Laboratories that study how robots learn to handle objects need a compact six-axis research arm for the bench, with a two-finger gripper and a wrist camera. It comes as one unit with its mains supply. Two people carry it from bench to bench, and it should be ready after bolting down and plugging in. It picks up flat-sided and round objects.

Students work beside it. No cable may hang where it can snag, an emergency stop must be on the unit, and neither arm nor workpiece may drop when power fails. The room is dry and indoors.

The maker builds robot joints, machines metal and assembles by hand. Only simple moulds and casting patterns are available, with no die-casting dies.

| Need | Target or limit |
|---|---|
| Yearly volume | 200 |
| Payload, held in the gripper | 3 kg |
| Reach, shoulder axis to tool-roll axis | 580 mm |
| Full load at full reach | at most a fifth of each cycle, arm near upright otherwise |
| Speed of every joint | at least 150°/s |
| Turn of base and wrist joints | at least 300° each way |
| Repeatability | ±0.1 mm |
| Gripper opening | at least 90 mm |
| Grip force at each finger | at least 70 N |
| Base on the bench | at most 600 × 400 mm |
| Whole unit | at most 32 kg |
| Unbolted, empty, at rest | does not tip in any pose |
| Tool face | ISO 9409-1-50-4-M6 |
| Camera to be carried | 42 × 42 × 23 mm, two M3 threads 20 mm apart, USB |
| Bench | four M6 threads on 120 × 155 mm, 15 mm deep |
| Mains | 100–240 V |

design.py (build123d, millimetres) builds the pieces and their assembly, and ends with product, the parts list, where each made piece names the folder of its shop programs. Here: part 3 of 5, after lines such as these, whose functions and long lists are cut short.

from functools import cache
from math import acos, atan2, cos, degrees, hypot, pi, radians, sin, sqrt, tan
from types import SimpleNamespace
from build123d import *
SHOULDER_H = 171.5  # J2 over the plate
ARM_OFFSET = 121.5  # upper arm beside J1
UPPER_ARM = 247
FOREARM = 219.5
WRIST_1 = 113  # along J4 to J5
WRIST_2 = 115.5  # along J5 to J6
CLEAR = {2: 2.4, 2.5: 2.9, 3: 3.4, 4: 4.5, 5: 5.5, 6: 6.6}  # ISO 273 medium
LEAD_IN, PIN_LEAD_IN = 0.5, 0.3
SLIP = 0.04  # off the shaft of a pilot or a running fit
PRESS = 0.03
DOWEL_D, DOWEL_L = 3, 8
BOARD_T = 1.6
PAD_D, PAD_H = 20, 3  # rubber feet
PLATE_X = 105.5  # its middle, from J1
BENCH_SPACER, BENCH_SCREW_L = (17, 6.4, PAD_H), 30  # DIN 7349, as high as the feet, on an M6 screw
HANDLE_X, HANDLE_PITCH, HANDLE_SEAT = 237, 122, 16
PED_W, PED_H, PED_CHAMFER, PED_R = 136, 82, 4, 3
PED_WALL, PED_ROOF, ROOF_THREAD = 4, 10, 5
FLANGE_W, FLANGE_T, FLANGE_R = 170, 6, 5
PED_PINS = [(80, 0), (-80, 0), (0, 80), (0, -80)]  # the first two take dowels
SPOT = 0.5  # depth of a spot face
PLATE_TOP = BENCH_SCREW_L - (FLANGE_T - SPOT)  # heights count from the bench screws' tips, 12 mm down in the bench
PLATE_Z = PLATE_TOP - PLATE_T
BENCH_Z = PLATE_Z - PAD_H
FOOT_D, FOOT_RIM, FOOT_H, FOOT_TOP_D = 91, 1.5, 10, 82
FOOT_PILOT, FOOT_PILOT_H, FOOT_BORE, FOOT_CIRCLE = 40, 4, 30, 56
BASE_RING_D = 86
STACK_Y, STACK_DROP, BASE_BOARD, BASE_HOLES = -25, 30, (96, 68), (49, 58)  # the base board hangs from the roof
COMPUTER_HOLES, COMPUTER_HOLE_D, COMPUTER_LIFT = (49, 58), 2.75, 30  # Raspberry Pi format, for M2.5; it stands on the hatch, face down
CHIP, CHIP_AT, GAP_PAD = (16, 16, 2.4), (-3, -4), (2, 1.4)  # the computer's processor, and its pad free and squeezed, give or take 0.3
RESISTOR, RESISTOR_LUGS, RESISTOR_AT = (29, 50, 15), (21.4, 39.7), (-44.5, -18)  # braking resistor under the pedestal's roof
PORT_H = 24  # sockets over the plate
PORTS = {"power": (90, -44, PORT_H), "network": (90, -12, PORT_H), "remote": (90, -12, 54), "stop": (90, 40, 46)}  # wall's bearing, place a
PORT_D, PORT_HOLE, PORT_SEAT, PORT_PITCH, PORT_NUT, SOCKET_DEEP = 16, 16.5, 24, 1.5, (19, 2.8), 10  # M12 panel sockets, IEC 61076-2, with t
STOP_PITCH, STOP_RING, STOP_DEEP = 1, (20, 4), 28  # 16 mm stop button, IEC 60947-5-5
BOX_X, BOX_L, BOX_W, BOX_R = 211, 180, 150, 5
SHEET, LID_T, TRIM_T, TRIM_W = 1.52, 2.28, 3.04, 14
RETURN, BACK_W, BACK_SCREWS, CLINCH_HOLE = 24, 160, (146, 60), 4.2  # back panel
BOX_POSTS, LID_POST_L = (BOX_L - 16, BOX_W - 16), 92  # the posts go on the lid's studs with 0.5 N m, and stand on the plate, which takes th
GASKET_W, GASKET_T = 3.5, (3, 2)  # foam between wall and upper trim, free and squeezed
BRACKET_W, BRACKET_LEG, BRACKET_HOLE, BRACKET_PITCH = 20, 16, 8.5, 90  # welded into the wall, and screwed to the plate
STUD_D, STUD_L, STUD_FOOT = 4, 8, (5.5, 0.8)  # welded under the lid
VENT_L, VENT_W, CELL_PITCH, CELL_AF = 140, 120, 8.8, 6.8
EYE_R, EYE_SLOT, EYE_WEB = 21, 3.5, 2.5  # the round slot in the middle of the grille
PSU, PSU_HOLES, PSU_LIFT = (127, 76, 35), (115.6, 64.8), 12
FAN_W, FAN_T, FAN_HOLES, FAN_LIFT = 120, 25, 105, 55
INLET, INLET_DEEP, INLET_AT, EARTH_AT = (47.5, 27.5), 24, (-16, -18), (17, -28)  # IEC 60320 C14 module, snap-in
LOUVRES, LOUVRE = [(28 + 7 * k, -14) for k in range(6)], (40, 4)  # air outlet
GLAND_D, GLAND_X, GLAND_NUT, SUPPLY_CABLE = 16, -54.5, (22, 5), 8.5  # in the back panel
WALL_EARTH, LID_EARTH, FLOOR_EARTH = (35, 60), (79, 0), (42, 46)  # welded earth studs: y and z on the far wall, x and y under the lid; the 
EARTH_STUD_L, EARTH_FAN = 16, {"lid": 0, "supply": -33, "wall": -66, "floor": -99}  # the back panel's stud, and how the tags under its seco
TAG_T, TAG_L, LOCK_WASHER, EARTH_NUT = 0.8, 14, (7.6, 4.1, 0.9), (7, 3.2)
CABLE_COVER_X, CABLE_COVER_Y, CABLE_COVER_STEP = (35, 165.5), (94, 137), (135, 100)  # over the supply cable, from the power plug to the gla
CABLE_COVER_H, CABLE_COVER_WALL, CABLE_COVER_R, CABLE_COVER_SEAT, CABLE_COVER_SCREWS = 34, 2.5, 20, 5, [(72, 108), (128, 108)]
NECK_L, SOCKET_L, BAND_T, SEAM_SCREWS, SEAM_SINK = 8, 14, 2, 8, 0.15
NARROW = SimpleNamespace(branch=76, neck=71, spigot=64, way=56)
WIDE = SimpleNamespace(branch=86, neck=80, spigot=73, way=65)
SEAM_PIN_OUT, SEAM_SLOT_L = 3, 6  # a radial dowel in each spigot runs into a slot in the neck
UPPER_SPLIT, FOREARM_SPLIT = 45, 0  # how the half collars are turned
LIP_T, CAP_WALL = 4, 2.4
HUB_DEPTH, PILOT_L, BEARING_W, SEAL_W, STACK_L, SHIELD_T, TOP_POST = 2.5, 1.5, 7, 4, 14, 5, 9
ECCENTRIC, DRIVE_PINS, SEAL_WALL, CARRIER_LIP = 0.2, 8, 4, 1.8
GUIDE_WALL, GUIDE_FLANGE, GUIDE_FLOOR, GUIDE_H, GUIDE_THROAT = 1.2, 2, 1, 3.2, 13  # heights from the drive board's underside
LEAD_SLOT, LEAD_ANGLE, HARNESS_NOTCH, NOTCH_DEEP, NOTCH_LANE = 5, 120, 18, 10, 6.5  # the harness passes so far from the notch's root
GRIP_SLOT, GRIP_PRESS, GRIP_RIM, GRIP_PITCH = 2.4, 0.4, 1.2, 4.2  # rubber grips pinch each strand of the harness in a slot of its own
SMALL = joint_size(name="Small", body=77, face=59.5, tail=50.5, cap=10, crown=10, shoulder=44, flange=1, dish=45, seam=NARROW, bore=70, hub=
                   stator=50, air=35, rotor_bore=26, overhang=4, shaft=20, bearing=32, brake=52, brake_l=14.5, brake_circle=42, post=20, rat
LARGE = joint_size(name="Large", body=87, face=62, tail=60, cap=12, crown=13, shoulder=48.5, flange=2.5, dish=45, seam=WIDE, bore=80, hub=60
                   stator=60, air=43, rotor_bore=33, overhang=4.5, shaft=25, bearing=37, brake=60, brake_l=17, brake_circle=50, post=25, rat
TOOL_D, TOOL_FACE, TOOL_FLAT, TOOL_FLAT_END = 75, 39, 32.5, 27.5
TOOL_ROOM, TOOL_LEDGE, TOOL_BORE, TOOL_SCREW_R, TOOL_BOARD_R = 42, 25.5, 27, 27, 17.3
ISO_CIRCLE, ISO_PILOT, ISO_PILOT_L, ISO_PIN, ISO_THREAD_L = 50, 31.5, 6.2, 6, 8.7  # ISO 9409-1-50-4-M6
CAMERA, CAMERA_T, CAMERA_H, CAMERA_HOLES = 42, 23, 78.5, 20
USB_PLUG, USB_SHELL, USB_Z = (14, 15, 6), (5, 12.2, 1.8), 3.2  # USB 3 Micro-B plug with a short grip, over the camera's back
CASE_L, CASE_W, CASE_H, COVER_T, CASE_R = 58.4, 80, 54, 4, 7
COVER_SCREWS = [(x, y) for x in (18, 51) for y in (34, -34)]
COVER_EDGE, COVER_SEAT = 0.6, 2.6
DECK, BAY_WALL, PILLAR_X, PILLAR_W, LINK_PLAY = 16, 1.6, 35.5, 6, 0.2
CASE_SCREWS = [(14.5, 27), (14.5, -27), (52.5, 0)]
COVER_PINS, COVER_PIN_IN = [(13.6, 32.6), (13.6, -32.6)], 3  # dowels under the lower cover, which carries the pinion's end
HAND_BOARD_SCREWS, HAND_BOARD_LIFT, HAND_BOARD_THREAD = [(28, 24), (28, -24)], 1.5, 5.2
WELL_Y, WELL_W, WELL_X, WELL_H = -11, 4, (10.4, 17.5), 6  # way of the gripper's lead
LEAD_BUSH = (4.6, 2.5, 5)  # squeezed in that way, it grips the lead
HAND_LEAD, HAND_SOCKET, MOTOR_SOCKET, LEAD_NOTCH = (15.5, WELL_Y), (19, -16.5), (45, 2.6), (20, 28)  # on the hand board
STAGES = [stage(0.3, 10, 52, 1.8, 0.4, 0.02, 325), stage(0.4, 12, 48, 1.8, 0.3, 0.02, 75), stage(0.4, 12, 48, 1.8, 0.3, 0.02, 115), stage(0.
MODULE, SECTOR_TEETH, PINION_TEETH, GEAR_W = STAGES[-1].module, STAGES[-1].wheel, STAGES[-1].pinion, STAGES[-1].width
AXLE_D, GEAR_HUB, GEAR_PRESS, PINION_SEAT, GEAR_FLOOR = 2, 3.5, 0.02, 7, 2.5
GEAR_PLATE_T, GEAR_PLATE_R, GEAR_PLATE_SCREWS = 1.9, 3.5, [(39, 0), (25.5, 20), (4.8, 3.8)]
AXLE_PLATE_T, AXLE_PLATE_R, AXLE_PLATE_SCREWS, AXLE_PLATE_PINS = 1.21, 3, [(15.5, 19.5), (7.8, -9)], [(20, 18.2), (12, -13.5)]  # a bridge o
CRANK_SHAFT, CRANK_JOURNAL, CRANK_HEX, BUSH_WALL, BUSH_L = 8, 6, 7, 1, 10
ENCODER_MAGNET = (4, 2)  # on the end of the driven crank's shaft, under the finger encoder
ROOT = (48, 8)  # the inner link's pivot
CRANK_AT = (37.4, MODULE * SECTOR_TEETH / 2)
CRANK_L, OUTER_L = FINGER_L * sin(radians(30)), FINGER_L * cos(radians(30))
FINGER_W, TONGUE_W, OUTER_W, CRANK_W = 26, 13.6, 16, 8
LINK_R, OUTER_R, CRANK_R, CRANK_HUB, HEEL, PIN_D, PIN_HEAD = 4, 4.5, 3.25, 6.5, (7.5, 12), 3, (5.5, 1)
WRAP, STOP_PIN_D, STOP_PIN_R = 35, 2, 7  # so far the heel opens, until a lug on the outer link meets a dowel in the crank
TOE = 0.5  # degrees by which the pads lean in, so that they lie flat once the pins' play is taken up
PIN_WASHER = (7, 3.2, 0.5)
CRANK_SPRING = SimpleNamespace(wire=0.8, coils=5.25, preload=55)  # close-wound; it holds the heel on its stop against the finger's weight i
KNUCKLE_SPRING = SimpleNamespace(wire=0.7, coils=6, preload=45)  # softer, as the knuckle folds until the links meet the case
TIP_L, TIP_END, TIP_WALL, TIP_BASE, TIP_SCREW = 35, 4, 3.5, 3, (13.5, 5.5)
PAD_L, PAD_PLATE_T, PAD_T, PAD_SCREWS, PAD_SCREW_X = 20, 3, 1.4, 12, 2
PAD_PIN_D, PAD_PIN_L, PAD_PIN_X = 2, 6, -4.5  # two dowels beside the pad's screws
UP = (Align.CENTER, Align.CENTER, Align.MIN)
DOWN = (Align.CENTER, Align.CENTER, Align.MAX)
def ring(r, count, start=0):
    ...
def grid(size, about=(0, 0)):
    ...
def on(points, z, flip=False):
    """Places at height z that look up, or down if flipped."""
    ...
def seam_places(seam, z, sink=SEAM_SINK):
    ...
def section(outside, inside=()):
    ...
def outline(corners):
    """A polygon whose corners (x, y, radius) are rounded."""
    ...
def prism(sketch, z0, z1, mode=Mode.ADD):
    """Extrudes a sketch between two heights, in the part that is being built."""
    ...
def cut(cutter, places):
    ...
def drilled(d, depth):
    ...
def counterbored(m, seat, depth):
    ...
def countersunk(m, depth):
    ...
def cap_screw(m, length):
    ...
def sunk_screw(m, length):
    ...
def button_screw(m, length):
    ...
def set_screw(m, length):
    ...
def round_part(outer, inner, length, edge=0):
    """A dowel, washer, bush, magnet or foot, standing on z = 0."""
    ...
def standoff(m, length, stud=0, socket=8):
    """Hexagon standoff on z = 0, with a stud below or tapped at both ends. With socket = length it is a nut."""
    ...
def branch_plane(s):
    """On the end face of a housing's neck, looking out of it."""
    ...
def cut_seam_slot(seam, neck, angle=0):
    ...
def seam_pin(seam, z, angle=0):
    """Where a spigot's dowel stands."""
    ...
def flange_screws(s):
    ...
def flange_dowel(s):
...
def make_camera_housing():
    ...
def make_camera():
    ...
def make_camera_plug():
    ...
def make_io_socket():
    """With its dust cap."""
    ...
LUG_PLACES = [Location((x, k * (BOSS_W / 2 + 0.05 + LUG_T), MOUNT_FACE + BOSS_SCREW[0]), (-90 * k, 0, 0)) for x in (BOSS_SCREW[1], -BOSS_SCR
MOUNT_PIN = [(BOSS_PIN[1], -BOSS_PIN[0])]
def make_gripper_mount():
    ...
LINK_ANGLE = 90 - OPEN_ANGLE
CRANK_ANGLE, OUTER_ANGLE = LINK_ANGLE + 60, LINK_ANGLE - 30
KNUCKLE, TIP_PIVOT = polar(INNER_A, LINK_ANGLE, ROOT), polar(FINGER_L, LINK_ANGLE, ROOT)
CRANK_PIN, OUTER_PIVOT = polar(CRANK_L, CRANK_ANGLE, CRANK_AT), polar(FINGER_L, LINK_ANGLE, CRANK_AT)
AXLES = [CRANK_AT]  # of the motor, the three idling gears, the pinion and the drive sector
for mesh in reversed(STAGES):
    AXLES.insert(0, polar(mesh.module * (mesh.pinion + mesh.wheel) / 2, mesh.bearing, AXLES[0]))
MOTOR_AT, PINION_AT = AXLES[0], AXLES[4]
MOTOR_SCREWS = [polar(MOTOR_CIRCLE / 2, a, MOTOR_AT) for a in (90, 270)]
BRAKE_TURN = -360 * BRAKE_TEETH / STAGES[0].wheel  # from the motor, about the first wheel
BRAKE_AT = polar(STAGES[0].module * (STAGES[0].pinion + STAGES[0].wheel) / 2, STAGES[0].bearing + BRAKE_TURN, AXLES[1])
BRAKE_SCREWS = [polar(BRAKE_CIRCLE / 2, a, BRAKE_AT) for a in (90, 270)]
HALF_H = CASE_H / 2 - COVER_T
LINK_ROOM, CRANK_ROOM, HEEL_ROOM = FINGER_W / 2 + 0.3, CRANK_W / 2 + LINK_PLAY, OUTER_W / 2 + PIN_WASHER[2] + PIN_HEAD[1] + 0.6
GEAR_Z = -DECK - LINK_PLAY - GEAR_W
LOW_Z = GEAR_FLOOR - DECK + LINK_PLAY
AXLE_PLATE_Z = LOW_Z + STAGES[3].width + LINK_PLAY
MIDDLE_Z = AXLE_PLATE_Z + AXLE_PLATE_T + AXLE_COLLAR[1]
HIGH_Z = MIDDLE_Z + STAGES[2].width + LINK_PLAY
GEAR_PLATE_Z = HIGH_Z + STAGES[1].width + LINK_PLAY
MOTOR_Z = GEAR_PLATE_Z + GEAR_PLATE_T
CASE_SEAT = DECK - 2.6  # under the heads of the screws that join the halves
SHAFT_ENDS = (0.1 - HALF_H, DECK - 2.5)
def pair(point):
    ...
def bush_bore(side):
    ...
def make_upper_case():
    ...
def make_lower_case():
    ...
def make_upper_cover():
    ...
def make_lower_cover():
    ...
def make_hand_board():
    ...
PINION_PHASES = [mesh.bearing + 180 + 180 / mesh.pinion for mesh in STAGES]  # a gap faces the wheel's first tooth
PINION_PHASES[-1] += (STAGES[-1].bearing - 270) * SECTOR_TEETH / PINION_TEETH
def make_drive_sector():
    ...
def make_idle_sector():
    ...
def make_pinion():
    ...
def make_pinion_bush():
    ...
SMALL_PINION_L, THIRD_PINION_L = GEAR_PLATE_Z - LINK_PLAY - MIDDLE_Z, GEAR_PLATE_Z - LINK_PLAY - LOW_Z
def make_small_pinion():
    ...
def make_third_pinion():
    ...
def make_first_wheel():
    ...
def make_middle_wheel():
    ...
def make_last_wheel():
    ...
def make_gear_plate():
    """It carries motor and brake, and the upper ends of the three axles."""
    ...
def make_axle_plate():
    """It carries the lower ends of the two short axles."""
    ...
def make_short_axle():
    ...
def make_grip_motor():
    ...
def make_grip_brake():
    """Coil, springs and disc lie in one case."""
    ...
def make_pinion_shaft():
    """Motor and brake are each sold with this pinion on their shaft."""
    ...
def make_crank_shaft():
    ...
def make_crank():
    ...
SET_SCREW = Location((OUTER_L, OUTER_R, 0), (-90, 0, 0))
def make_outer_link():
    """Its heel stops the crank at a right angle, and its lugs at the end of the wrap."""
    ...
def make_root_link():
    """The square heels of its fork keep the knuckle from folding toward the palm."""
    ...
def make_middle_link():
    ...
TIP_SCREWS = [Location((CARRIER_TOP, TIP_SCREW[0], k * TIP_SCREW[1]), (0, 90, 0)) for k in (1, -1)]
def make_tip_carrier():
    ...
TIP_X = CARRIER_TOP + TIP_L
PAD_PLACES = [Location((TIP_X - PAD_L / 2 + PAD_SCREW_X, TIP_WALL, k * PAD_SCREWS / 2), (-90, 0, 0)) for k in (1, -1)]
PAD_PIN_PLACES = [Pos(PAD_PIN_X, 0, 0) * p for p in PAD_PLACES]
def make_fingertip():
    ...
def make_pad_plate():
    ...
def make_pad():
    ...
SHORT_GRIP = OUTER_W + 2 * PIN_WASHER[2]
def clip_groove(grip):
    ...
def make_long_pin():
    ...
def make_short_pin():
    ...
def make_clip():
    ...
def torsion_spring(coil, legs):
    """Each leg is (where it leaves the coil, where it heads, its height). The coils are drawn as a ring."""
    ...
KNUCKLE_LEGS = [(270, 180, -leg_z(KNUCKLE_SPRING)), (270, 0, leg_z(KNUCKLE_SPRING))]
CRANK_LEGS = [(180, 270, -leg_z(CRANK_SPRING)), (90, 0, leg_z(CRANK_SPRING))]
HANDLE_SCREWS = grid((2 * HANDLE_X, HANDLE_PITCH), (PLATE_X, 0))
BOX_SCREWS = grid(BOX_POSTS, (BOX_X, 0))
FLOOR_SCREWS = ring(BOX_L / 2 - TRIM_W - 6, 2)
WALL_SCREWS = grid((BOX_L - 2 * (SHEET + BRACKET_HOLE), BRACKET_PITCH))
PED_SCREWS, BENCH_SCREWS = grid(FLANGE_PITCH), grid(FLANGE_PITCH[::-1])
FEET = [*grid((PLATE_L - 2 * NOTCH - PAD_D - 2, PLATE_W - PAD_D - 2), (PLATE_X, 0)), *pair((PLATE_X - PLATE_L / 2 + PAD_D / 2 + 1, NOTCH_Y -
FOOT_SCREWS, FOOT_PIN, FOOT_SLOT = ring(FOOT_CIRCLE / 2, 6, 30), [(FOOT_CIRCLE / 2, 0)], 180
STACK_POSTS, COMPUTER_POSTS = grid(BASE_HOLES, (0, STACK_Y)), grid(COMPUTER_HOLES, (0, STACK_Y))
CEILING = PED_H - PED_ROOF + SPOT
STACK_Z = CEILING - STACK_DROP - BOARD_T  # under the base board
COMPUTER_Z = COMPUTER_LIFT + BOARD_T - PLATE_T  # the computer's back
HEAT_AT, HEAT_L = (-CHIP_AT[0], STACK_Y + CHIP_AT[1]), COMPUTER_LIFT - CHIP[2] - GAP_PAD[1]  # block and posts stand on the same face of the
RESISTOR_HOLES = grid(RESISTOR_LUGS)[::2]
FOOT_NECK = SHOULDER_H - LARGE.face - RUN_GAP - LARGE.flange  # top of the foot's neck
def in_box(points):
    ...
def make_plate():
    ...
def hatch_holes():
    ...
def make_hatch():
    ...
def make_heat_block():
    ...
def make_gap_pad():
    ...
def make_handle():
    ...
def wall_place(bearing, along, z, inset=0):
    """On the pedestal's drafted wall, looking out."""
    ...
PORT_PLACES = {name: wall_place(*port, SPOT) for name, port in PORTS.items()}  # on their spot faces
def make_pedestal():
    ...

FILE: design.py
def foot_profile():
    rim = [(WIDE.neck, FOOT_NECK, 0.3), (WIDE.neck, PED_H + FOOT_H), (FOOT_TOP_D, PED_H + FOOT_H), (FOOT_D, PED_H + FOOT_RIM), (FOOT_D, PED_H, 0.3)]
    pilot = [(FOOT_PILOT - SLIP, PED_H), (FOOT_PILOT - SLIP, PED_H - FOOT_PILOT_H, LEAD_IN)]
    floor = FOOT_NECK - SOCKET_L
    return rim + pilot, [(WIDE.spigot, FOOT_NECK, LEAD_IN), (WIDE.spigot, floor), (FOOT_BORE, floor, 1), (FOOT_BORE, PED_H - FOOT_PILOT_H, 1)]


def make_foot():
    with BuildPart() as foot:
        revolve(section(*foot_profile()), Axis.Z)
        cut_seam_slot(WIDE, Plane.XY.offset(FOOT_NECK), FOOT_SLOT)
        cut(drilled(DOWEL_D - 0.02, 5), on(FOOT_PIN, PED_H, flip=True))
        cut(countersunk(3, 4), seam_places(WIDE, FOOT_NECK - NECK_L / 2))
        cut(drilled(5, FOOT_NECK - SOCKET_L - PED_H), on(FOOT_SCREWS, PED_H, flip=True))
    return foot.part


def base_ring_profile():
    z0, z1 = PED_H + FOOT_H, FOOT_NECK - NECK_L
    return [(BASE_RING_D, z1, 1), (BASE_RING_D, z0, 0.3)], [(WIDE.neck + 0.1, z1, 0.4), (WIDE.neck + 0.1, z0, LEAD_IN)]


def make_base_ring():
    with BuildPart() as part:
        revolve(section(*base_ring_profile()), Axis.Z)
    return part.part


BASE_NOTCH = Plane((0, BASE_BOARD[1] / 2 - NOTCH_DEEP, BOARD_T), x_dir=(0, 1, 0), z_dir=(0, 0, -1))  # the harness comes down through it, to sockets on the underside
BASE_LANE = BASE_NOTCH.origin.Y + NOTCH_LANE
ARM_SOCKETS = {"power": ((GRIP_PITCH, BASE_LANE), 300, 22), "bus": ((NOTCH_LANES["grey"], BASE_LANE), 262, 13)}  # as a drive board's


def base_board_outline():
    with BuildSketch() as sketch:
        RectangleRounded(*BASE_BOARD, 3)
        with Locations((0, BASE_BOARD[1] / 2)):
            RectangleRounded(HARNESS_NOTCH, 2 * NOTCH_DEEP, 2, mode=Mode.SUBTRACT)
    return sketch.sketch


def make_base_board():
    return board(base_board_outline(), grid(BASE_HOLES), 3.2)


def make_computer():
    """Only its tall parts are drawn."""
    with BuildPart() as part:
        with BuildSketch():
            with Locations((0, 10)):
                RectangleRounded(56, 85, 3)
            with Locations(grid(COMPUTER_HOLES)):
                Circle(COMPUTER_HOLE_D / 2, mode=Mode.SUBTRACT)
        extrude(amount=BOARD_T)
        with Locations(on([(x, 43) for x in (-18, 0, 18)], BOARD_T)):
            Box(15, 19, 13, align=UP)  # network and USB sockets
        with Locations((*CHIP_AT, BOARD_T)):
            Box(*CHIP, align=UP)
        with Locations((25.5, 0, BOARD_T)):
            Box(5, 50, 8.5, align=UP)  # header
    return part.part


def make_braking_resistor():
    """Finned case, two lugs and two terminals."""
    with BuildPart() as part:
        width, length, high = RESISTOR
        Box(high, length, high, align=UP)
        with Locations([(k * width / 4, k * RESISTOR_LUGS[1] / 2) for k in (1, -1)]):
            Box(width / 2, length - RESISTOR_LUGS[1], 2, align=UP)
        with Locations((0, 0, high / 2)):
            Cylinder(1.2, length + 20, rotation=(90, 0, 0))
        cut(drilled(3.3, 3), on(RESISTOR_HOLES, 2))
    return part.part


def make_panel_socket():
    with BuildPart() as part:
        revolve(section([(12, 12, LEAD_IN), (12, 0), (PORT_D, 0), (PORT_D, -SOCKET_DEEP, 1)], [(9, 12), (9, 4), (0, 4), (0, -SOCKET_DEEP)]), Axis.Z)
        with BuildSketch():
            RegularPolygon(PORT_NUT[0] / 2, 6, major_radius=False)
        extrude(amount=3.5)
    return part.part


def make_power_plug():
    with BuildPart() as part:
        revolve(section([(12, 26), (16, 22), (16, 15), (18, 15, 0.5), (18, 4, 1)], [(0, 26), (0, 12), (12, 12), (12, 4)]), Axis.Z)
    return part.part


def make_bridging_plug():
    with BuildPart() as part:
        revolve(section([(15, 16, 1), (15, 4, 0.5)], [(0, 16), (0, 12), (12, 12), (12, 4)]), Axis.Z)
    return part.part


def make_stop_button():
    """Head, body and contacts are drawn as one piece."""
    with BuildPart() as part:
        revolve(section([(18, 27), (30, 21), (30, 13, 1), (13, 13), (13, 5), (20, 5, 1), (20, 0), (PORT_D, 0), (PORT_D, -10), (PORT_D - 1, -10), (PORT_D - 1, -STOP_DEEP)]), Axis.Z)
    return part.part


LID_Z = LID_POST_L + STUD_FOOT[1]
WALL_TOP = LID_Z - TRIM_T - GASKET_T[1]
WALL_H = WALL_TOP - TRIM_T
BRACKETS = [Location((side * (BOX_L / 2 - SHEET), y, TRIM_T), (0, 0, 90 + 90 * side)) for side in (1, -1) for y in (BRACKET_PITCH / 2, -BRACKET_PITCH / 2)]
FAN_POSTS, PSU_POSTS = grid((FAN_HOLES, FAN_HOLES)), grid(PSU_HOLES)
BACK = Plane((0, BOX_W / 2 - SHEET, TRIM_T + WALL_H / 2), x_dir=(1, 0, 0), z_dir=(0, -1, 0))  # the back panel's outer face, looking in
GLAND_AT = (GLAND_X, PORT_H - BACK.origin.Z)
GLAND_PLACE = BACK.location * Location((*GLAND_AT, 0), (180, 0, 30))
# The welded earth studs of wall and lid point to -z of these, and their tags to +y
EARTH_STUDS = [Location(Plane((BOX_L / 2 - SHEET, *WALL_EARTH), x_dir=(0, -1, 0), z_dir=(1, 0, 0))), Location((*LID_EARTH, LID_Z), (0, 0, 90))]


def box_outline():
    with BuildSketch() as sketch:
        RectangleRounded(BOX_L, BOX_W, BOX_R)
    return sketch.sketch


def floor_outline(play):
    with BuildSketch() as sketch:
        RectangleRounded(BOX_L - 2 * TRIM_W - 2 * play, BOX_W - 2 * TRIM_W - 2 * play, 4)
    return sketch.sketch


def make_box_trim():
    with BuildPart() as trim:
        with BuildSketch():
            add(box_outline())
            add(floor_outline(0), mode=Mode.SUBTRACT)
            with Locations(grid(BOX_POSTS)):
                Circle(4.5, mode=Mode.SUBTRACT)
            with Locations(LID_EARTH):
                Circle(6, mode=Mode.SUBTRACT)
            with Locations(WALL_SCREWS):
                Circle(CLEAR[3] / 2, mode=Mode.SUBTRACT)
        extrude(amount=TRIM_T)
    return trim.part


def make_lid_gasket():
    with BuildPart() as gasket:
        with BuildSketch():
            add(box_outline())
            RectangleRounded(BOX_L - 2 * GASKET_W, BOX_W - 2 * GASKET_W, BOX_R - GASKET_W, mode=Mode.SUBTRACT)
        extrude(amount=GASKET_T[0])
    return gasket.part


def make_wall_bracket():
    """Its upright stands on x = 0, and its foot runs along +x."""
    with BuildPart() as bracket:
        with BuildSketch(Plane.XZ):
            add(outline([(0, 0, 2 * SHEET), (BRACKET_LEG, 0), (BRACKET_LEG, SHEET), (SHEET, SHEET, SHEET), (SHEET, BRACKET_LEG), (0, BRACKET_LEG)]))
        extrude(amount=BRACKET_W / 2, both=True)
        cut(drilled(CLINCH_HOLE, SHEET + 1), on([(BRACKET_HOLE, 0)], SHEET))
    return bracket.part


def make_box_floor():
    with BuildPart() as floor:
        extrude(floor_outline(0.3), TRIM_T)
        cut(countersunk(3, TRIM_T + 1), on(FAN_POSTS + PSU_POSTS, 0, flip=True))
        cut(countersunk(3, TRIM_T + 1), on(FLOOR_SCREWS, TRIM_T))
        cut(drilled(CLEAR[4], TRIM_T + 1), on([FLOOR_EARTH], TRIM_T))
    return floor.part


def make_box_wall():
    with BuildPart() as wall:
        with BuildSketch(Plane.XY.offset(TRIM_T)):
            add(box_outline())
            RectangleRounded(BOX_L - 2 * SHEET, BOX_W - 2 * SHEET, BOX_R - SHEET, mode=Mode.SUBTRACT)
            with Locations((0, BOX_W / 2)):
                Rectangle(BOX_L - 2 * RETURN, 10, mode=Mode.SUBTRACT)
        extrude(amount=WALL_H)
        cut(drilled(CLEAR[3], SHEET + 1), [BACK.location * p for p in on(grid(BACK_SCREWS), -SHEET, flip=True)])
    return wall.part


def make_back_panel():
    with BuildPart() as panel:
        with BuildSketch():
            RectangleRounded(BACK_W, WALL_H - 0.4, 2)
            with Locations(INLET_AT):
                RectangleRounded(*INLET, 1, mode=Mode.SUBTRACT)
            with Locations(LOUVRES):
                SlotOverall(*LOUVRE, rotation=90, mode=Mode.SUBTRACT)
            with Locations(grid(BACK_SCREWS)):
                Circle(CLINCH_HOLE / 2, mode=Mode.SUBTRACT)
            with Locations(EARTH_AT):
                Circle(2, mode=Mode.SUBTRACT)
            with Locations(GLAND_AT):
                Circle(GLAND_D / 2 + 0.15, mode=Mode.SUBTRACT)
        extrude(amount=SHEET)
    return panel.part


def vent_cells():
    """The honeycomb, cut off at the grille's border and at the round slot."""
    rise, reach = CELL_PITCH * sqrt(3) / 2, EYE_SLOT / 2 + EYE_WEB
    with BuildSketch() as field:
        Rectangle(VENT_L, VENT_W)
        Circle(EYE_R + reach, mode=Mode.SUBTRACT)
        Circle(EYE_R - reach)
    cell = Face(Wire.make_polygon(ring(CELL_AF / sqrt(3), 6, 30)))
    cells = [Pos((i + 0.25 + j % 2 / 2) * CELL_PITCH, (j + 0.5) * rise) * cell for j in range(-8, 8) for i in range(-9, 9)]
    return [face for c in cells for face in (c & field.sketch or Sketch()).faces() if face.area > 12]


def make_box_lid():
    with BuildPart() as lid:
        with BuildSketch() as blank:
            add(box_outline())
            for start in (155, 335):
                SlotArc(Edge.make_circle(EYE_R, start_angle=start, end_angle=start + 164), EYE_SLOT, mode=Mode.SUBTRACT)
        extrude(Face(blank.face().outer_wire(), [*blank.face().inner_wires(), *[c.outer_wire() for c in vent_cells()]]), LID_T, dir=(0, 0, 1), clean=False)
    return lid.part


def make_lid_stud():
    with BuildPart() as stud:
        revolve(section([(STUD_FOOT[0], 0), (STUD_FOOT[0], -STUD_FOOT[1]), (STUD_D, -STUD_FOOT[1]), (STUD_D, -STUD_L, LEAD_IN)]), Axis.Z)
    return stud.part


def make_power_supply():
    """Only its tall parts are drawn."""
    with BuildPart() as psu:
        Box(*PSU[:2], BOARD_T, align=UP)
        with Locations((0, 0, BOARD_T)):
            Box(38, 40, PSU[2] - BOARD_T, align=UP)  # transformer
            with Locations((0, 29), (0, -29)):
                Box(90, 5, 28, align=UP)  # heat sinks
            with Locations((-36, 11), (-36, -11), (36, 11), (36, -11)):
                Cylinder(9, 28, align=UP)  # capacitors
            with Locations((57, 0), (-57, 0)):
                Box(10, 24, 12, align=UP)  # terminals
        cut(drilled(CLEAR[3], 3), on(PSU_POSTS, BOARD_T))
    return psu.part


def make_fan_frame():
    with BuildPart() as frame:
        with BuildSketch():
            RectangleRounded(FAN_W, FAN_W, 7)
            Circle(FAN_W / 2 - 2, mode=Mode.SUBTRACT)
        extrude(amount=FAN_T)
        with BuildSketch():
            Circle(21)
            with PolarLocations(0, 2, 45):
                Rectangle(FAN_W, 4)
        extrude(amount=3)
        Cylinder(12, FAN_T - 4, align=UP)
        cut(drilled(4.3, FAN_T + 1), on(FAN_POSTS, FAN_T))
    return frame.part


def make_fan_wheel():
    with BuildPart() as wheel:
        revolve(section([(42, FAN_T - 1, 1.5), (42, 3.3)], [(0, FAN_T - 1), (0, FAN_T - 3.95), (24.1, FAN_T - 3.95), (24.1, 3.3)]), Axis.Z)
        with Locations((0, 0, FAN_T / 2 + 1)), PolarLocations(37, 7):
            Box(36, 26, 1.4, rotation=(38, 0, 0))
    return wheel.part


def make_mains_inlet():
    """Its rocker and fuse drawer are drawn as one piece with it."""
    with BuildPart() as inlet:
        Box(INLET[0] + 4, INLET[1] + 3.5, 3, align=DOWN)
        with BuildSketch():
            RectangleRounded(INLET[0] - 0.4, INLET[1] - 0.4, 2)
        extrude(amount=INLET_DEEP)
        with BuildSketch(Plane.YZ):  # the snaps behind the panel
            for k in (1, -1):
                add(outline([(k * (INLET[1] / 2 + y), SHEET + z) for y, z in ((-0.5, 0.05), (0.6, 0.05), (-0.5, 7))]))
        extrude(amount=4, both=True)
        with Locations((-13.5, 0, -3)):
            Box(16.6, 24.6, 16.5, align=UP, mode=Mode.SUBTRACT)
        with Locations((0.3, 0, -3)):
            Box(8, 24, 0.6, align=DOWN)  # fuse drawer
        with Locations((14, 0, -3)):
            Box(12.6, 17.6, 3, align=DOWN)  # rocker
    return inlet.part


def make_gland():
    with BuildPart() as gland:
        revolve(section([(15.2, 25), (21.3, 19), (21.3, 5.5), (15.2, 5.5), (15.2, 0), (GLAND_D, 0), (GLAND_D, -8, 0.8)], [(SUPPLY_CABLE + 0.2, 25), (SUPPLY_CABLE + 0.2, -8)]), Axis.Z)
        with BuildSketch():
            RegularPolygon(9.5, 6, major_radius=False)
            Circle(7, mode=Mode.SUBTRACT)
        extrude(amount=3.5)
    return gland.part


def nut(m, across, high):
    with BuildPart() as part:
        with BuildSketch():
            RegularPolygon(across / 2, 6, major_radius=False)
            Circle(m / 2, mode=Mode.SUBTRACT)
        extrude(amount=high)
    return part.part


def make_clinch_nut():
    with BuildPart() as part:
        revolve(section([(6.3, 1.5), (6.3, 0), (CLINCH_HOLE, 0), (CLINCH_HOLE, -0.9)], [(3, 1.5), (3, -0.9)]), Axis.Z)
    return part.part


def make_earth_tag():
    with BuildPart() as tag:
        with BuildSketch():
            Circle(4)
            Rectangle(4, TAG_L, align=(Align.CENTER, Align.MIN))
            Circle(2.15, mode=Mode.SUBTRACT)
        extrude(amount=TAG_T)
    return tag.part


def make_rubber_foot():
    with BuildPart() as part:
        Cone(0.42 * PAD_D, PAD_D / 2, PAD_H, align=DOWN)
    return part.part


def cable_cover_outline(wall=0):
    """The plug ends nearer to the pedestal than the gland, so the back has a step."""
    (x0, x1), (y0, y1), (x, y), r = CABLE_COVER_X, CABLE_COVER_Y, CABLE_COVER_STEP, CABLE_COVER_R - wall
    return outline([(x0 + wall, y0 + wall), (x - wall, y0 + wall), (x - wall, y + wall), (x1 - wall, y + wall), (x1 - wall, y1 - wall, r), (x0 + wall, y1 - wall, r)])


def make_cable_cover():
    """It goes down over the supply cable, and two columns inside it take its screws."""
    top, wall = CABLE_COVER_H, CABLE_COVER_WALL
    with BuildPart() as part:
        prism(cable_cover_outline(), 0, top)
        chamfer(part.edges().group_by(Axis.Z)[-1], 1)
        prism(cable_cover_outline(wall), 0, top - wall, Mode.SUBTRACT)
        with Locations(on(CABLE_COVER_SCREWS, 0)):
            Cylinder(5, top - wall / 2, align=UP)
        with Locations((-PORTS["power"][1], CABLE_COVER_Y[0], 0), (BOX_X + GLAND_X, CABLE_COVER_STEP[1], 0)):
            Box(SUPPLY_CABLE + 3, 3 * wall, PORT_H + SUPPLY_CABLE / 2 + 2, align=UP, mode=Mode.SUBTRACT)  # the cable's two mouths
        cut(counterbored(3, top - CABLE_COVER_SEAT, top + 1), on(CABLE_COVER_SCREWS, top))
    return part.part


# ---- Where the joints stand. Each frame lies on a housing's front face, z toward the output and x along the branch.
def frame(origin, output, branch):
    return Plane(origin, x_dir=branch, z_dir=output).location


Z2 = PLATE_TOP + SHOULDER_H
Z3, Z4, Z6 = Z2 + UPPER_ARM, Z2 + UPPER_ARM + FOREARM, Z2 + UPPER_ARM + FOREARM + WRIST_2
SIZES = [LARGE, LARGE, SMALL, SMALL, SMALL, SMALL]
AXES = ["base", "shoulder", "elbow", "wrist 1", "wrist 2", "tool roll"]
JOINTS = [frame((0, 0, Z2 - LARGE.face), (0, 0, -1), (-1, 0, 0)),
          frame((LARGE.face - ARM_OFFSET, 0, Z2), (1, 0, 0), (0, 0, 1)),
          frame((SMALL.face - ARM_OFFSET, 0, Z3), (1, 0, 0), (0, 0, -1)),
          frame((-SMALL.face, 0, Z4), (-1, 0, 0), (0, 0, -1)),
          frame((-WRIST_1, 0, Z4 + SMALL.face), (0, 0, 1), (1, 0, 0)),
          frame((SMALL.face - WRIST_1, 0, Z6), (1, 0, 0), (0, 0, -1))]
TOOL = JOINTS[5] * Rot(0, 0, 180)
OUTPUTS = [*JOINTS[:5], TOOL]
HAND = Pos(SMALL.face - WRIST_1 + MOUNT_FACE, 0, Z6)
DECKING, BOX, BEND = Pos(0, 0, PLATE_TOP), Pos(BOX_X, 0, PLATE_TOP), Pos(0, 0, Z3)
BRANCHES = [j * branch_plane(s).location for j, s in zip(JOINTS, SIZES)]
# The end faces of the necks, from the foot outward
NECKS = [DECKING * Pos(0, 0, FOOT_NECK), *BRANCHES[:3], *[BEND * end.location for end in BEND_ENDS], *BRANCHES[3:]]
TUBE_NECKS = [NECKS[k] for k in (2, 3, 5, 6)]
SEAMS, SEAM_SLOTS = [WIDE] * 2 + [NARROW] * 7, [FOOT_SLOT, 0, 0, 0, *BEND_SLOTS, 0, 0, 0]
FINGERS = [HAND, HAND * Rot(180, 0, 0)]
FLIP = Rot(180, 0, 0)


def each(size, places, frames=JOINTS):
    """For every joint of one size, or for all six, the places that a function of its size gives."""
    return [f * p for f, s in zip(frames, SIZES) if size in (None, s) for p in places(s)]


def depth(z, flip=False):
    return on([(0, 0)], -z, flip)


def linked(point, angle):
    return [f * Location((*point, 0), (0, 0, angle)) for f in FINGERS]


if __name__ == "__main__":
    here = lambda s: [Location()]
    front_disc = lambda s: [Pos(ECCENTRIC, 0, -s.gear - 0.3)]
    rear_disc = lambda s: [Pos(-ECCENTRIC, 0, -s.gear - 0.6 - disc_width(s))]
    bearings = lambda s: depth(s.front + BEARING_W) + depth(s.rear + BEARING_W)
    windings = lambda s: depth(s.stack) + depth(s.stack + STACK_L, True)
    seams = [n * p for n, seam in zip(NECKS, SEAMS) for p in seam_places(seam, -NECK_L / 2)]
    seam_pins = [n * seam_pin(seam, -NECK_L / 2, angle)[0] * Pos(0, 0, SEAM_PIN_OUT - DOWEL_L) for n, seam, angle in zip(NECKS, SEAMS, SEAM_SLOTS)]
    collars = [n * Rot(0, 0, a) for n, start in zip(TUBE_NECKS, [UPPER_SPLIT] * 2 + [FOREARM_SPLIT] * 2) for a in (start, start + 180)]
    cranks = [HAND * Location((*p, 0), (0, 0, a)) for p, a in zip(pair(CRANK_AT), (CRANK_ANGLE, -CRANK_ANGLE))]
    long_pins = [HAND * p for point in (KNUCKLE, TIP_PIVOT, OUTER_PIVOT) for p in on(pair(point), FINGER_W / 2)]
    short_pins = [HAND * p for p in on(pair(CRANK_PIN), SHORT_GRIP / 2)]
    tips = linked(TIP_PIVOT, -TOE)
    pads = [t * Location((TIP_X - PAD_L / 2, 0, 0), (-90, 0, 0)) for t in tips]
    motor, panel = HAND * Pos(*MOTOR_AT, MOTOR_Z), BOX * BACK.location
    pinion_at = lambda k, z: HAND * Location((*AXLES[k], z), (0, 0, PINION_PHASES[k]))
    wheel_at = lambda k, z: HAND * Location((*AXLES[k + 1], z), (0, 0, STAGES[k].bearing))
    base_board, computer, resistor = DECKING * Pos(0, STACK_Y, STACK_Z), DECKING * Pos(0, STACK_Y, COMPUTER_Z) * Rot(0, 180, 0), DECKING * Pos(*RESISTOR_AT, CEILING) * FLIP
    hatch, camera = Pos(0, 0, PLATE_Z - LID_T), TOOL * Pos(CAMERA_H, 0, CAMERA_BACK)
    tool_board, BOARDS = TOOL * Pos(0, 0, TOOL_LEDGE) * FLIP, [j * depth(s.board, True)[0] for j, s in zip(JOINTS, SIZES)]
    # Each earth wire has a tag of its own. On the back panel's stud the inlet's lies alone under the first nut, and the four that lead on lie under a second
    main_earth = panel * Pos(*EARTH_AT, SHEET)
    fanned = {name: main_earth * Location((0, 0, LOCK_WASHER[2] + EARTH_NUT[1] + (k + 1) * TAG_T), (0, 0, turn)) for k, (name, turn) in enumerate(EARTH_FAN.items())}
    earths = [main_earth * Rot(0, 0, 20), *[BOX * p * Pos(0, 0, -STUD_FOOT[1]) * Rot(0, 180, 0) for p in EARTH_STUDS], fanned["floor"], BOX * Location((*FLOOR_EARTH, TRIM_T), (0, 0, -90))]  # the tags under washers
    SOCKETS = ("power", "network", "remote")

    def copies(piece, places):
        return [place * piece for place in places]

    assembly = Compound(children=[
        DECKING * make_plate(),  # Plate-1
        hatch * make_hatch(),  # Hatch-1
        *copies(sunk_screw(3, 8), [hatch * p for p in hatch_holes()]),  # Hatch screw
        Pos(*HEAT_AT, PLATE_Z) * make_heat_block(),  # Heat block-1
        Pos(*HEAT_AT, PLATE_Z + HEAT_L) * make_gap_pad(),  # Gap pad-1
        *copies(make_rubber_foot(), on(FEET, PLATE_Z)),  # Rubber foot
        *copies(make_handle(), on([(PLATE_X + k * HANDLE_X, 0) for k in (-1, 1)], PLATE_TOP)),  # Handle
        *copies(cap_screw(6, 25), on(HANDLE_SCREWS, PLATE_TOP + HANDLE_SEAT)),  # Handle screw
        DECKING * make_pedestal(),  # Pedestal-1
        *copies(cap_screw(6, 14), on(PED_SCREWS, PLATE_TOP + FLANGE_T - SPOT)),  # Pedestal screw
        *copies(cap_screw(6, BENCH_SCREW_L), on(BENCH_SCREWS, PLATE_TOP + FLANGE_T - SPOT)),  # Bench screw
        *copies(round_part(*BENCH_SPACER), on(BENCH_SCREWS, BENCH_Z)),  # Bench spacer
        *copies(round_part(DOWEL_D, 0, DOWEL_L, 0.3), on(PED_PINS[:2], PLATE_TOP - 5)),  # Pedestal dowel
        DECKING * make_foot(),  # Foot-1
        *copies(cap_screw(5, 20), on(FOOT_SCREWS, PLATE_TOP + CEILING, True)),  # Foot screw
        DECKING * Pos(*FOOT_PIN[0], PED_H - DOWEL_L / 2) * round_part(DOWEL_D, 0, DOWEL_L, 0.3),  # Foot dowel-1
        DECKING * make_base_ring(),  # Base ring-1
        resistor * make_braking_resistor(),  # Braking resistor-1
        *copies(cap_screw(3, 6), [resistor * p for p in on(RESISTOR_HOLES, 2)]),  # Resistor screw
        *copies(standoff(3, STACK_DROP, 4), on(STACK_POSTS, PLATE_TOP + CEILING, True)),  # Base post
        base_board * make_base_board(),  # Base board-1
        *copies(cap_screw(3, 6), on(STACK_POSTS, PLATE_TOP + STACK_Z, True)),  # Base board screw
        *copies(standoff(2.5, COMPUTER_LIFT, 0, 6), on(COMPUTER_POSTS, PLATE_Z)),  # Computer post
        *copies(sunk_screw(2.5, 6), [hatch * p for p in on(COMPUTER_POSTS, 0, True)]),  # Computer post screw
        computer * make_computer(),  # Computer-1
        *copies(cap_screw(2.5, 6), on(COMPUTER_POSTS, PLATE_TOP + COMPUTER_Z)),  # Computer screw
        DECKING * PORT_PLACES["power"] * make_panel_socket(),  # Power socket-1
        DECKING * PORT_PLACES["power"] * make_power_plug(),  # Power plug-1
        DECKING * PORT_PLACES["network"] * make_panel_socket(),  # Network socket-1
        DECKING * PORT_PLACES["remote"] * make_panel_socket(),  # Remote socket-1
        DECKING * PORT_PLACES["remote"] * make_bridging_plug(),  # Bridging plug-1
        DECKING * PORT_PLACES["stop"] * make_stop_button(),  # Stop button-1
        *copies(nut(PORT_D, *PORT_NUT), [DECKING * wall_place(*PORTS[name], PED_WALL + PORT_NUT[1]) for name in SOCKETS]),  # Socket nut
        DECKING * wall_place(*PORTS["stop"], PED_WALL + STOP_RING[1]) * round_part(STOP_RING[0], PORT_D, STOP_RING[1], 0.3),  # Stop ring-1
        *copies(make_box_trim(), [BOX, BOX * Pos(0, 0, LID_Z - TRIM_T)]),  # Box trim
        BOX * Pos(0, 0, LID_Z - TRIM_T - GASKET_T[0]) * make_lid_gasket(),  # Lid gasket-1
        BOX * make_box_floor(),  # Box floor-1
        *copies(sunk_screw(3, 10), [BOX * p for p in on(FLOOR_SCREWS, TRIM_T)]),  # Floor screw
        *copies(standoff(3, PSU_LIFT, 0, 6), [BOX * p for p in on(PSU_POSTS, TRIM_T)]),  # Supply post
        *copies(standoff(3, FAN_LIFT, 0, 10), [BOX * p for p in on(FAN_POSTS, TRIM_T)]),  # Fan post
        *copies(sunk_screw(3, 8), [BOX * p for p in on(PSU_POSTS + FAN_POSTS, 0, True)]),  # Post screw
        BOX * Pos(0, 0, TRIM_T + PSU_LIFT) * make_power_supply(),  # Power supply-1
        *copies(cap_screw(3, 6), [BOX * p for p in on(PSU_POSTS, TRIM_T + PSU_LIFT + BOARD_T)]),  # Supply screw
        BOX * Pos(0, 0, TRIM_T + FAN_LIFT) * make_fan_frame(),  # Fan frame-1
        BOX * Pos(0, 0, TRIM_T + FAN_LIFT) * make_fan_wheel(),  # Fan wheel-1
        *copies(cap_screw(3, 30), [BOX * p for p in on(FAN_POSTS, TRIM_T + FAN_LIFT + FAN_T)]),  # Fan screw
        BOX * make_box_wall(),  # Box wall-1
        panel * make_back_panel(),  # Back panel-1
        *copies(make_wall_bracket(), [BOX * p for p in BRACKETS]),  # Wall bracket
        *copies(sunk_screw(3, 16), on(in_box(WALL_SCREWS), PLATE_Z, True)),  # Wall screw
        *copies(make_clinch_nut(), [panel * p for p in on(grid(BACK_SCREWS), SHEET)] + [BOX * p * Pos(BRACKET_HOLE, 0, SHEET) for p in BRACKETS]),  # Clinch nut
        *copies(button_screw(3, 6), [panel * p for p in on(grid(BACK_SCREWS), -SHEET, True)]),  # Panel screw
        panel * Pos(*INLET_AT) * make_mains_inlet(),  # Mains inlet-1
        panel * Pos(*EARTH_AT) * round_part(4, 0, EARTH_STUD_L),  # Earth stud-1
        *copies(make_lid_stud(), [BOX * p for p in EARTH_STUDS]),  # Earth weld stud

        *copies(make_earth_tag(), [*earths, *list(fanned.values())[:-1]]),  # Earth tag
        *copies(round_part(*LOCK_WASHER), [p * Pos(0, 0, TAG_T) for p in earths]),  # Earth washer
        *copies(nut(4, *EARTH_NUT), [p * Pos(0, 0, TAG_T + LOCK_WASHER[2]) for p in earths[:-1]]),  # Earth nut
        earths[-1] * Pos(0, 0, TAG_T + LOCK_WASHER[2]) * cap_screw(4, 12),  # Earth screw-1
        BOX * GLAND_PLACE * make_gland(),  # Gland-1
        BOX * GLAND_PLACE * Pos(0, 0, -SHEET - GLAND_NUT[1]) * nut(GLAND_D, *GLAND_NUT),  # Gland nut-1
        BOX * Pos(0, 0, LID_Z) * make_box_lid(),  # Box lid-1
        *copies(make_lid_stud(), [BOX * p for p in on(grid(BOX_POSTS), LID_Z)]),  # Lid stud
        *copies(standoff(4, LID_POST_L, 0, 12), [BOX * p for p in on(grid(BOX_POSTS), LID_Z - STUD_FOOT[1] - LID_POST_L)]),  # Lid post
        *copies(sunk_screw(4, 20), on(BOX_SCREWS, PLATE_Z, True)),  # Box screw
        DECKING * make_cable_cover(),  # Cable cover-1
        *copies(cap_screw(3, 10), on(CABLE_COVER_SCREWS, PLATE_TOP + CABLE_COVER_SEAT)),  # Cable cover screw
        JOINTS[0] * make_base_housing(),  # Base housing-1
        JOINTS[1] * make_shoulder_housing(),  # Shoulder housing-1
        *copies(make_small_housing(), JOINTS[2:]),  # Small housing
        BEND * make_elbow_bend(),  # Elbow bend-1
        NECKS[2] * Pos(0, 0, -SOCKET_L) * make_upper_tube(),  # Upper tube-1
        NECKS[5] * Pos(0, 0, -SOCKET_L) * make_forearm_tube(),  # Forearm tube-1
        *copies(make_collar(), collars),  # Collar
        *copies(sunk_screw(3, 8), seams),  # Seam screw
        *copies(round_part(DOWEL_D, 0, DOWEL_L, 0.3), seam_pins),  # Seam dowel
        *copies(make_wide_band(), NECKS[:2]),  # Wide band
        *copies(make_narrow_band(), NECKS[2:]),  # Narrow band
        *copies(button_screw(3, 8), each(None, lambda s: on(posts(s), -s.length - s.cap_seat, True))),  # Cap screw
        *copies(sunk_screw(3, 10), each(None, lambda s: on(flange_screws(s), 0))),  # Flange screw
        *copies(round_part(DOWEL_D, 0, DOWEL_L, 0.3), each(None, lambda s: on(flange_dowel(s), -LIP_T - 4))),  # Flange dowel
        *copies(round_part(DOWEL_D, 0, DOWEL_L, 0.3), each(None, lambda s: on(output_dowel(s), -HUB_DEPTH - 4), OUTPUTS)),  # Output dowel
        *copies(cap_screw(3, 12), each(None, lambda s: on(case_screws(s), case_waist(s)[1], True))),  # Case screw
        *copies(cap_screw(2.5, 12), each(None, lambda s: on(brake_screws(s), -s.shield - 6, True))),  # Brake screw
        *copies(standoff(3, TOP_POST, 6, 7), each(None, lambda s: on(posts(s), -s.board - BOARD_T, True))),  # Cap post
        *copies(make_encoder_reader(), each(None, lambda s: [Location((-reader_r(s), 0, -s.board), (180, 0, 0))])),  # Encoder reader
        *copies(make_tube_grip(), [b * Pos(0, 0, GUIDE_H) for b in BOARDS]),  # Tube grip
        *copies(make_notch_grip(), [*[b * Pos(notch_root(s), 0, 0) for b, s in zip(BOARDS, SIZES)], base_board * BASE_NOTCH.location]),  # Notch grip
        *copies(make_large_adapter(), OUTPUTS[:2]),  # Large adapter
        *copies(make_small_adapter(), OUTPUTS[2:4]),  # Small adapter
        OUTPUTS[4] * make_long_adapter(),  # Long adapter-1
        TOOL * make_tool_hub(),  # Tool hub-1
        *copies(make_large_cap(), each(LARGE, lambda s: depth(s.length, True))),  # Large cap
        *copies(make_large_cable_tube(), each(LARGE, here, OUTPUTS)),  # Large cable tube
        *copies(make_tube_ring(LARGE), each(LARGE, lambda s: depth(-TUBE_RING_Z), OUTPUTS)),  # Large tube ring
        *copies(make_large_tube_guide(), each(LARGE, here)),  # Large tube guide
        *copies(make_large_motor_case(), each(LARGE, here)),  # Large motor case
        *copies(make_large_end_shield(), each(LARGE, here)),  # Large end shield
        *copies(make_large_rotor_shaft(), each(LARGE, here)),  # Large rotor shaft
        *copies(make_large_drive_board(), BOARDS[:2]),  # Large drive board
        *copies(make_output_bearing(LARGE), each(LARGE, here)),  # Large output bearing
        *copies(make_carrier(LARGE), each(LARGE, here, OUTPUTS)),  # Large carrier
        *copies(make_pin_ring(LARGE), each(LARGE, here)),  # Large pin ring
        *copies(make_cycloid_disc(LARGE), each(LARGE, front_disc)),  # Large front disc
        *copies(make_cycloid_disc(LARGE), each(LARGE, rear_disc)),  # Large rear disc
        *copies(make_eccentric(LARGE), each(LARGE, here)),  # Large eccentric
        *copies(make_stator(LARGE), each(LARGE, here)),  # Large stator
        *copies(make_end_winding(LARGE), each(LARGE, windings)),  # Large winding
        *copies(make_magnet_ring(LARGE), each(LARGE, here)),  # Large magnet ring
        *copies(make_inner_race(LARGE), each(LARGE, bearings)),  # Large inner race
        *copies(make_outer_race(LARGE), each(LARGE, bearings)),  # Large outer race
        *copies(make_shaft_seal(LARGE.shaft), each(LARGE, lambda s: depth(s.case - PILOT_L + SEAL_W))),  # Large shaft seal
        *copies(make_shaft_seal(LARGE.nose), each(LARGE, lambda s: depth(s.nose_seal - SEAL_W, True), OUTPUTS)),  # Large nose seal
        *copies(round_part(LARGE.bearing - 0.4, LARGE.bearing - 5.6, 1), each(LARGE, lambda s: depth(s.rear + BEARING_W + 1))),  # Large wave washer
        *copies(make_brake(LARGE), each(LARGE, here)),  # Large brake
        *copies(make_brake_disc(LARGE), each(LARGE, here)),  # Large brake disc
        *copies(make_encoder_ring(LARGE), each(LARGE, here)),  # Large encoder ring
        *copies(standoff(3, LARGE.post, 10), each(LARGE, lambda s: on(posts(s), -s.shield, True))),  # Large board post
        *copies(cap_screw(LARGE.out_m, 12), each(LARGE, lambda s: on(output_screws(s), adapter_seat(s)), OUTPUTS)),  # Large output screw
        *copies(make_small_cap(), each(SMALL, lambda s: depth(s.length, True))),  # Small cap
        *copies(make_small_cable_tube(), each(SMALL, here, OUTPUTS)),  # Small cable tube
        *copies(make_tube_ring(SMALL), each(SMALL, lambda s: depth(-TUBE_RING_Z), OUTPUTS)),  # Small tube ring
        *copies(make_small_tube_guide(), each(SMALL, here)),  # Small tube guide
        *copies(make_small_motor_case(), each(SMALL, here)),  # Small motor case
        *copies(make_small_end_shield(), each(SMALL, here)),  # Small end shield
        *copies(make_small_rotor_shaft(), each(SMALL, here)),  # Small rotor shaft
        *copies(make_small_drive_board(), BOARDS[2:5]),  # Small drive board
        BOARDS[5] * make_wrist_drive_board(),  # Wrist drive board-1
        *copies(make_output_bearing(SMALL), each(SMALL, here)),  # Small output bearing
        *copies(make_carrier(SMALL), each(SMALL, here, OUTPUTS)),  # Small carrier
        *copies(make_pin_ring(SMALL), each(SMALL, here)),  # Small pin ring
        *copies(make_cycloid_disc(SMALL), each(SMALL, front_disc)),  # Small front disc
        *copies(make_cycloid_disc(SMALL), each(SMALL, rear_disc)),  # Small rear disc
        *copies(make_eccentric(SMALL), each(SMALL, here)),  # Small eccentric
        *copies(make_stator(SMALL), each(SMALL, here)),  # Small stator
        *copies(make_end_winding(SMALL), each(SMALL, windings)),  # Small winding
        *copies(make_magnet_ring(SMALL), each(SMALL, here)),  # Small magnet ring
        *copies(make_inner_race(SMALL), each(SMALL, bearings)),  # Small inner race
        *copies(make_outer_race(SMALL), each(SMALL, bearings)),  # Small outer race
        *copies(make_shaft_seal(SMALL.shaft), each(SMALL, lambda s: depth(s.case - PILOT_L + SEAL_W))),  # Small shaft seal
        *copies(make_shaft_seal(SMALL.nose), each(SMALL, lambda s: depth(s.nose_seal - SEAL_W, True), OUTPUTS)),  # Small nose seal
        *copies(round_part(SMALL.bearing - 0.4, SMALL.bearing - 5.6, 1), each(SMALL, lambda s: depth(s.rear + BEARING_W + 1))),  # Small wave washer
        *copies(make_brake(SMALL), each(SMALL, here)),  # Small brake
        *copies(make_brake_disc(SMALL), each(SMALL, here)),  # Small brake disc
        *copies(make_encoder_ring(SMALL), each(SMALL, here)),  # Small encoder ring
        *copies(standoff(3, SMALL.post, 10), each(SMALL, lambda s: on(posts(s), -s.shield, True))),  # Small board post
        *copies(cap_screw(SMALL.out_m, 10), each(SMALL, lambda s: on(output_screws(s), adapter_seat(s)), OUTPUTS)),  # Small output screw
        TOOL * make_tool_flange(),  # Tool flange-1
        *copies(cap_screw(3, 25), [TOOL * p for p in on(TOOL_SCREWS, TOOL_SEAT)]),  # Tool screw
        TOOL * Pos(*TOOL_DOWEL[0], HUB_TOP - 4) * round_part(DOWEL_D, 0, DOWEL_L, 0.3),  # Tool dowel-1
        TOOL * make_wrist_ring(),  # Wrist ring-1
        tool_board * make_tool_board(),  # Tool board-1
        tool_board * make_cable_tie(),  # Cable tie-1
        *copies(cap_screw(2, 6), [TOOL * p for p in on(TOOL_BOARD_SCREWS, TOOL_LEDGE - BOARD_T, True)]),  # Tool board screw
        TOOL * IO_PLACE[0] * make_io_socket(),  # Tool socket-1
        TOOL * make_camera_housing(),  # Camera housing-1
        camera * make_camera(),  # Camera-1
        camera * Pos(-CAMERA / 2, 0, USB_Z) * make_camera_plug(),  # Camera plug-1
        *copies(sunk_screw(3, 8), [TOOL * p for p in on(CAMERA_SCREWS, HOOD_BACK, True)]),  # Camera screw
        *copies(sunk_screw(2, 5), [TOOL * p for p in hood_screws(TOOL_D - 0.2)]),  # Hood screw
        TOOL * make_gripper_mount(),  # Gripper mount-1
        TOOL * Pos(*ISO_DOWEL[0], TOOL_FACE - 5.5) * round_part(ISO_PIN, 0, 12, 0.6),  # Mount dowel-1
        *copies(sunk_screw(6, 14), [TOOL * p for p in on(ISO_SCREWS, MOUNT_FACE - 0.1)]),  # Mount screw
        *copies(cap_screw(3, 10), [TOOL * p for p in LUG_PLACES]),  # Lug screw
        TOOL * Pos(*MOUNT_PIN[0], MOUNT_FACE - DOWEL_L / 2) * round_part(DOWEL_D, 0, DOWEL_L, 0.3),  # Boss dowel-1
        HAND * make_lower_case(),  # Lower case-1
        HAND * make_upper_case(),  # Upper case-1
        HAND * make_lower_cover(),  # Lower cover-1
        HAND * make_upper_cover(),  # Upper cover-1
        *copies(cap_screw(2.5, 20), [HAND * p for p in on(CASE_SCREWS, CASE_SEAT)]),  # Gripper screw
        *copies(cap_screw(2.5, 8), [f * p for f in FINGERS for p in on(COVER_SCREWS, CASE_H / 2 - COVER_SEAT)]),  # Cover screw
        HAND * Pos(0, 0, DECK + HAND_BOARD_LIFT) * make_hand_board(),  # Hand board-1
        *copies(cap_screw(2, 6), [HAND * p for p in on(HAND_BOARD_SCREWS, DECK + HAND_BOARD_LIFT + BOARD_T)]),  # Hand board screw
        *copies(round_part(*LEAD_BUSH), [HAND * Location((1, WELL_Y, 2), (0, 90, 0)), HAND * Pos(*HAND_LEAD, DECK - LEAD_BUSH[2])]),  # Lead bush
        *copies(round_part(AXLE_D, 0, 5, 0.2), [HAND * p for p in on(COVER_PINS, COVER_PIN_IN - HALF_H, True)]),  # Cover dowel
        motor * make_grip_motor(),  # Grip motor-1
        pinion_at(0, MOTOR_Z) * make_pinion_shaft(),  # Grip motor shaft-1
        HAND * Pos(*BRAKE_AT, MOTOR_Z) * make_grip_brake(),  # Grip brake-1
        HAND * Location((*BRAKE_AT, MOTOR_Z), (0, 0, PINION_PHASES[0] + BRAKE_TURN)) * make_pinion_shaft(),  # Grip brake shaft-1
        *copies(sunk_screw(2, 4), [HAND * p for p in on(MOTOR_SCREWS + BRAKE_SCREWS, GEAR_PLATE_Z, True)]),  # Motor screw
        HAND * Pos(0, 0, GEAR_PLATE_Z) * make_gear_plate(),  # Gear plate-1
        *copies(sunk_screw(2, 6), [HAND * p for p in on(GEAR_PLATE_SCREWS, MOTOR_Z)]),  # Gear plate screw
        HAND * Pos(0, 0, AXLE_PLATE_Z) * make_axle_plate(),  # Axle plate-1
        *copies(cap_screw(2, 4), [HAND * p for p in on(AXLE_PLATE_SCREWS, AXLE_PLATE_Z + AXLE_PLATE_T)]),  # Axle plate screw
        *copies(round_part(AXLE_D, 0, 5, 0.2), [HAND * p for p in on(AXLE_PLATE_PINS, AXLE_PLATE_Z + AXLE_PLATE_T, True)]),  # Axle plate dowel
        *copies(make_short_axle(), [HAND * p for p in on(AXLES[1:3], MIDDLE_Z)]),  # Short axle
        HAND * Pos(*AXLES[3], -DECK) * round_part(AXLE_D, 0, 14, 0.2),  # Long axle-1
        wheel_at(0, MIDDLE_Z) * make_first_wheel(),  # First wheel-1
        *copies(make_small_pinion(), [pinion_at(1, MIDDLE_Z + SMALL_PINION_L) * FLIP, pinion_at(2, MIDDLE_Z)]),  # Small pinion
        *copies(make_middle_wheel(), [wheel_at(1, HIGH_Z), wheel_at(2, MIDDLE_Z)]),  # Middle wheel
        pinion_at(3, LOW_Z) * make_third_pinion(),  # Third pinion-1
        wheel_at(3, LOW_Z) * make_last_wheel(),  # Last wheel-1
        pinion_at(4, 0) * make_pinion(),  # Pinion-1
        *copies(make_pinion_bush(), [pinion_at(4, -DECK), pinion_at(4, -HALF_H - GEAR_FLOOR)]),  # Pinion bush
        cranks[0] * Pos(0, 0, GEAR_Z) * make_drive_sector(),  # Drive sector-1
        cranks[1] * Pos(0, 0, GEAR_Z + GEAR_W) * FLIP * make_idle_sector(),  # Idle sector-1
        *copies(make_crank_shaft(), cranks),  # Crank shaft
        *copies(round_part(bush_bore(-1) + PRESS, CRANK_SHAFT, BUSH_L, 0.3), [c * Pos(0, 0, -CRANK_ROOM - BUSH_L) for c in cranks]),  # Lower bush
        *copies(round_part(bush_bore(1) + PRESS, CRANK_JOURNAL, BUSH_L, 0.3), [c * Pos(0, 0, CRANK_ROOM) for c in cranks]),  # Upper bush
        cranks[0] * Pos(0, 0, SHAFT_ENDS[1]) * round_part(ENCODER_MAGNET[0], 0, ENCODER_MAGNET[1], 0.2),  # Encoder magnet-1
        *copies(round_part(PIN_D, 0, 2 * DECK, 0.3), [HAND * p for p in on(pair(ROOT), -DECK)]),  # Root pin
        *copies(make_crank(), linked(CRANK_AT, CRANK_ANGLE)),  # Crank
        *copies(round_part(STOP_PIN_D, 0, OUTER_W, 0.2), [c * Pos(CRANK_L - STOP_PIN_R, 0, -OUTER_W / 2) for c in cranks]),  # Stop pin
        *copies(make_outer_link(), linked(CRANK_PIN, OUTER_ANGLE)),  # Outer link
        *copies(make_root_link(), linked(ROOT, LINK_ANGLE)),  # Root link
        *copies(make_middle_link(), linked(KNUCKLE, LINK_ANGLE)),  # Middle link
        *copies(torsion_spring(KNUCKLE_SPRING, KNUCKLE_LEGS), linked(KNUCKLE, LINK_ANGLE)),  # Knuckle spring
        *copies(torsion_spring(CRANK_SPRING, CRANK_LEGS), linked(CRANK_PIN, OUTER_ANGLE)),  # Crank spring
        *copies(make_tip_carrier(), tips),  # Tip carrier
        *copies(make_fingertip(), tips),  # Fingertip
        *copies(cap_screw(3, 10), [t * Pos(TIP_BASE, 0, 0) * p for t in tips for p in TIP_SCREWS]),  # Fingertip screw
        *copies(make_pad_plate(), pads),  # Pad plate
        *copies(make_pad(), [p * Pos(0, 0, -PAD_PLATE_T - PAD_T) for p in pads]),  # Pad
        *copies(button_screw(2.5, 6), [t * p for t in tips for p in PAD_PLACES]),  # Pad screw
        *copies(round_part(PAD_PIN_D, 0, PAD_PIN_L, 0.2), [t * p * FLIP for t in tips for p in PAD_PIN_PLACES]),  # Pad dowel
        *copies(make_long_pin(), long_pins),  # Long pin
        *copies(make_short_pin(), short_pins),  # Short pin
        *copies(round_part(*PIN_WASHER), [p * Pos(0, 0, z) for p in short_pins for z in (-PIN_WASHER[2], -SHORT_GRIP)]),  # Pin washer
        *copies(make_clip(), [p * Pos(0, 0, clip_groove(grip)[0] + 0.03) for pins, grip in ((long_pins, FINGER_W), (short_pins, SHORT_GRIP)) for p in pins]),  # Clip
        *copies(set_screw(2.5, 3), [t * SET_SCREW * Pos(0, 0, (PIN_D - PRESS) / 2 - OUTER_R + 3) for t in linked(CRANK_PIN, OUTER_ANGLE)]),  # Set screw
    ])

    # ---- The product
    def some(name, *numbers):
        return [f"{name}-{k}" for k in numbers]

    def span(name, count, first=1):
        return some(name, *range(first, first + count))

    def shared(k, name, per=1):
        """Joint k's copies of a piece that all six joints have."""
        return span(name, per, k * per + 1)

    def sized(k, name, per=1):
        """Joint k's copies of a piece that comes in two sizes."""
        if (k, name) == (5, "drive board"):
            return ["Wrist drive board-1"]
        return span(f"{SIZES[k].name} {name}", per, (k if k < 2 else k - 2) * per + 1)
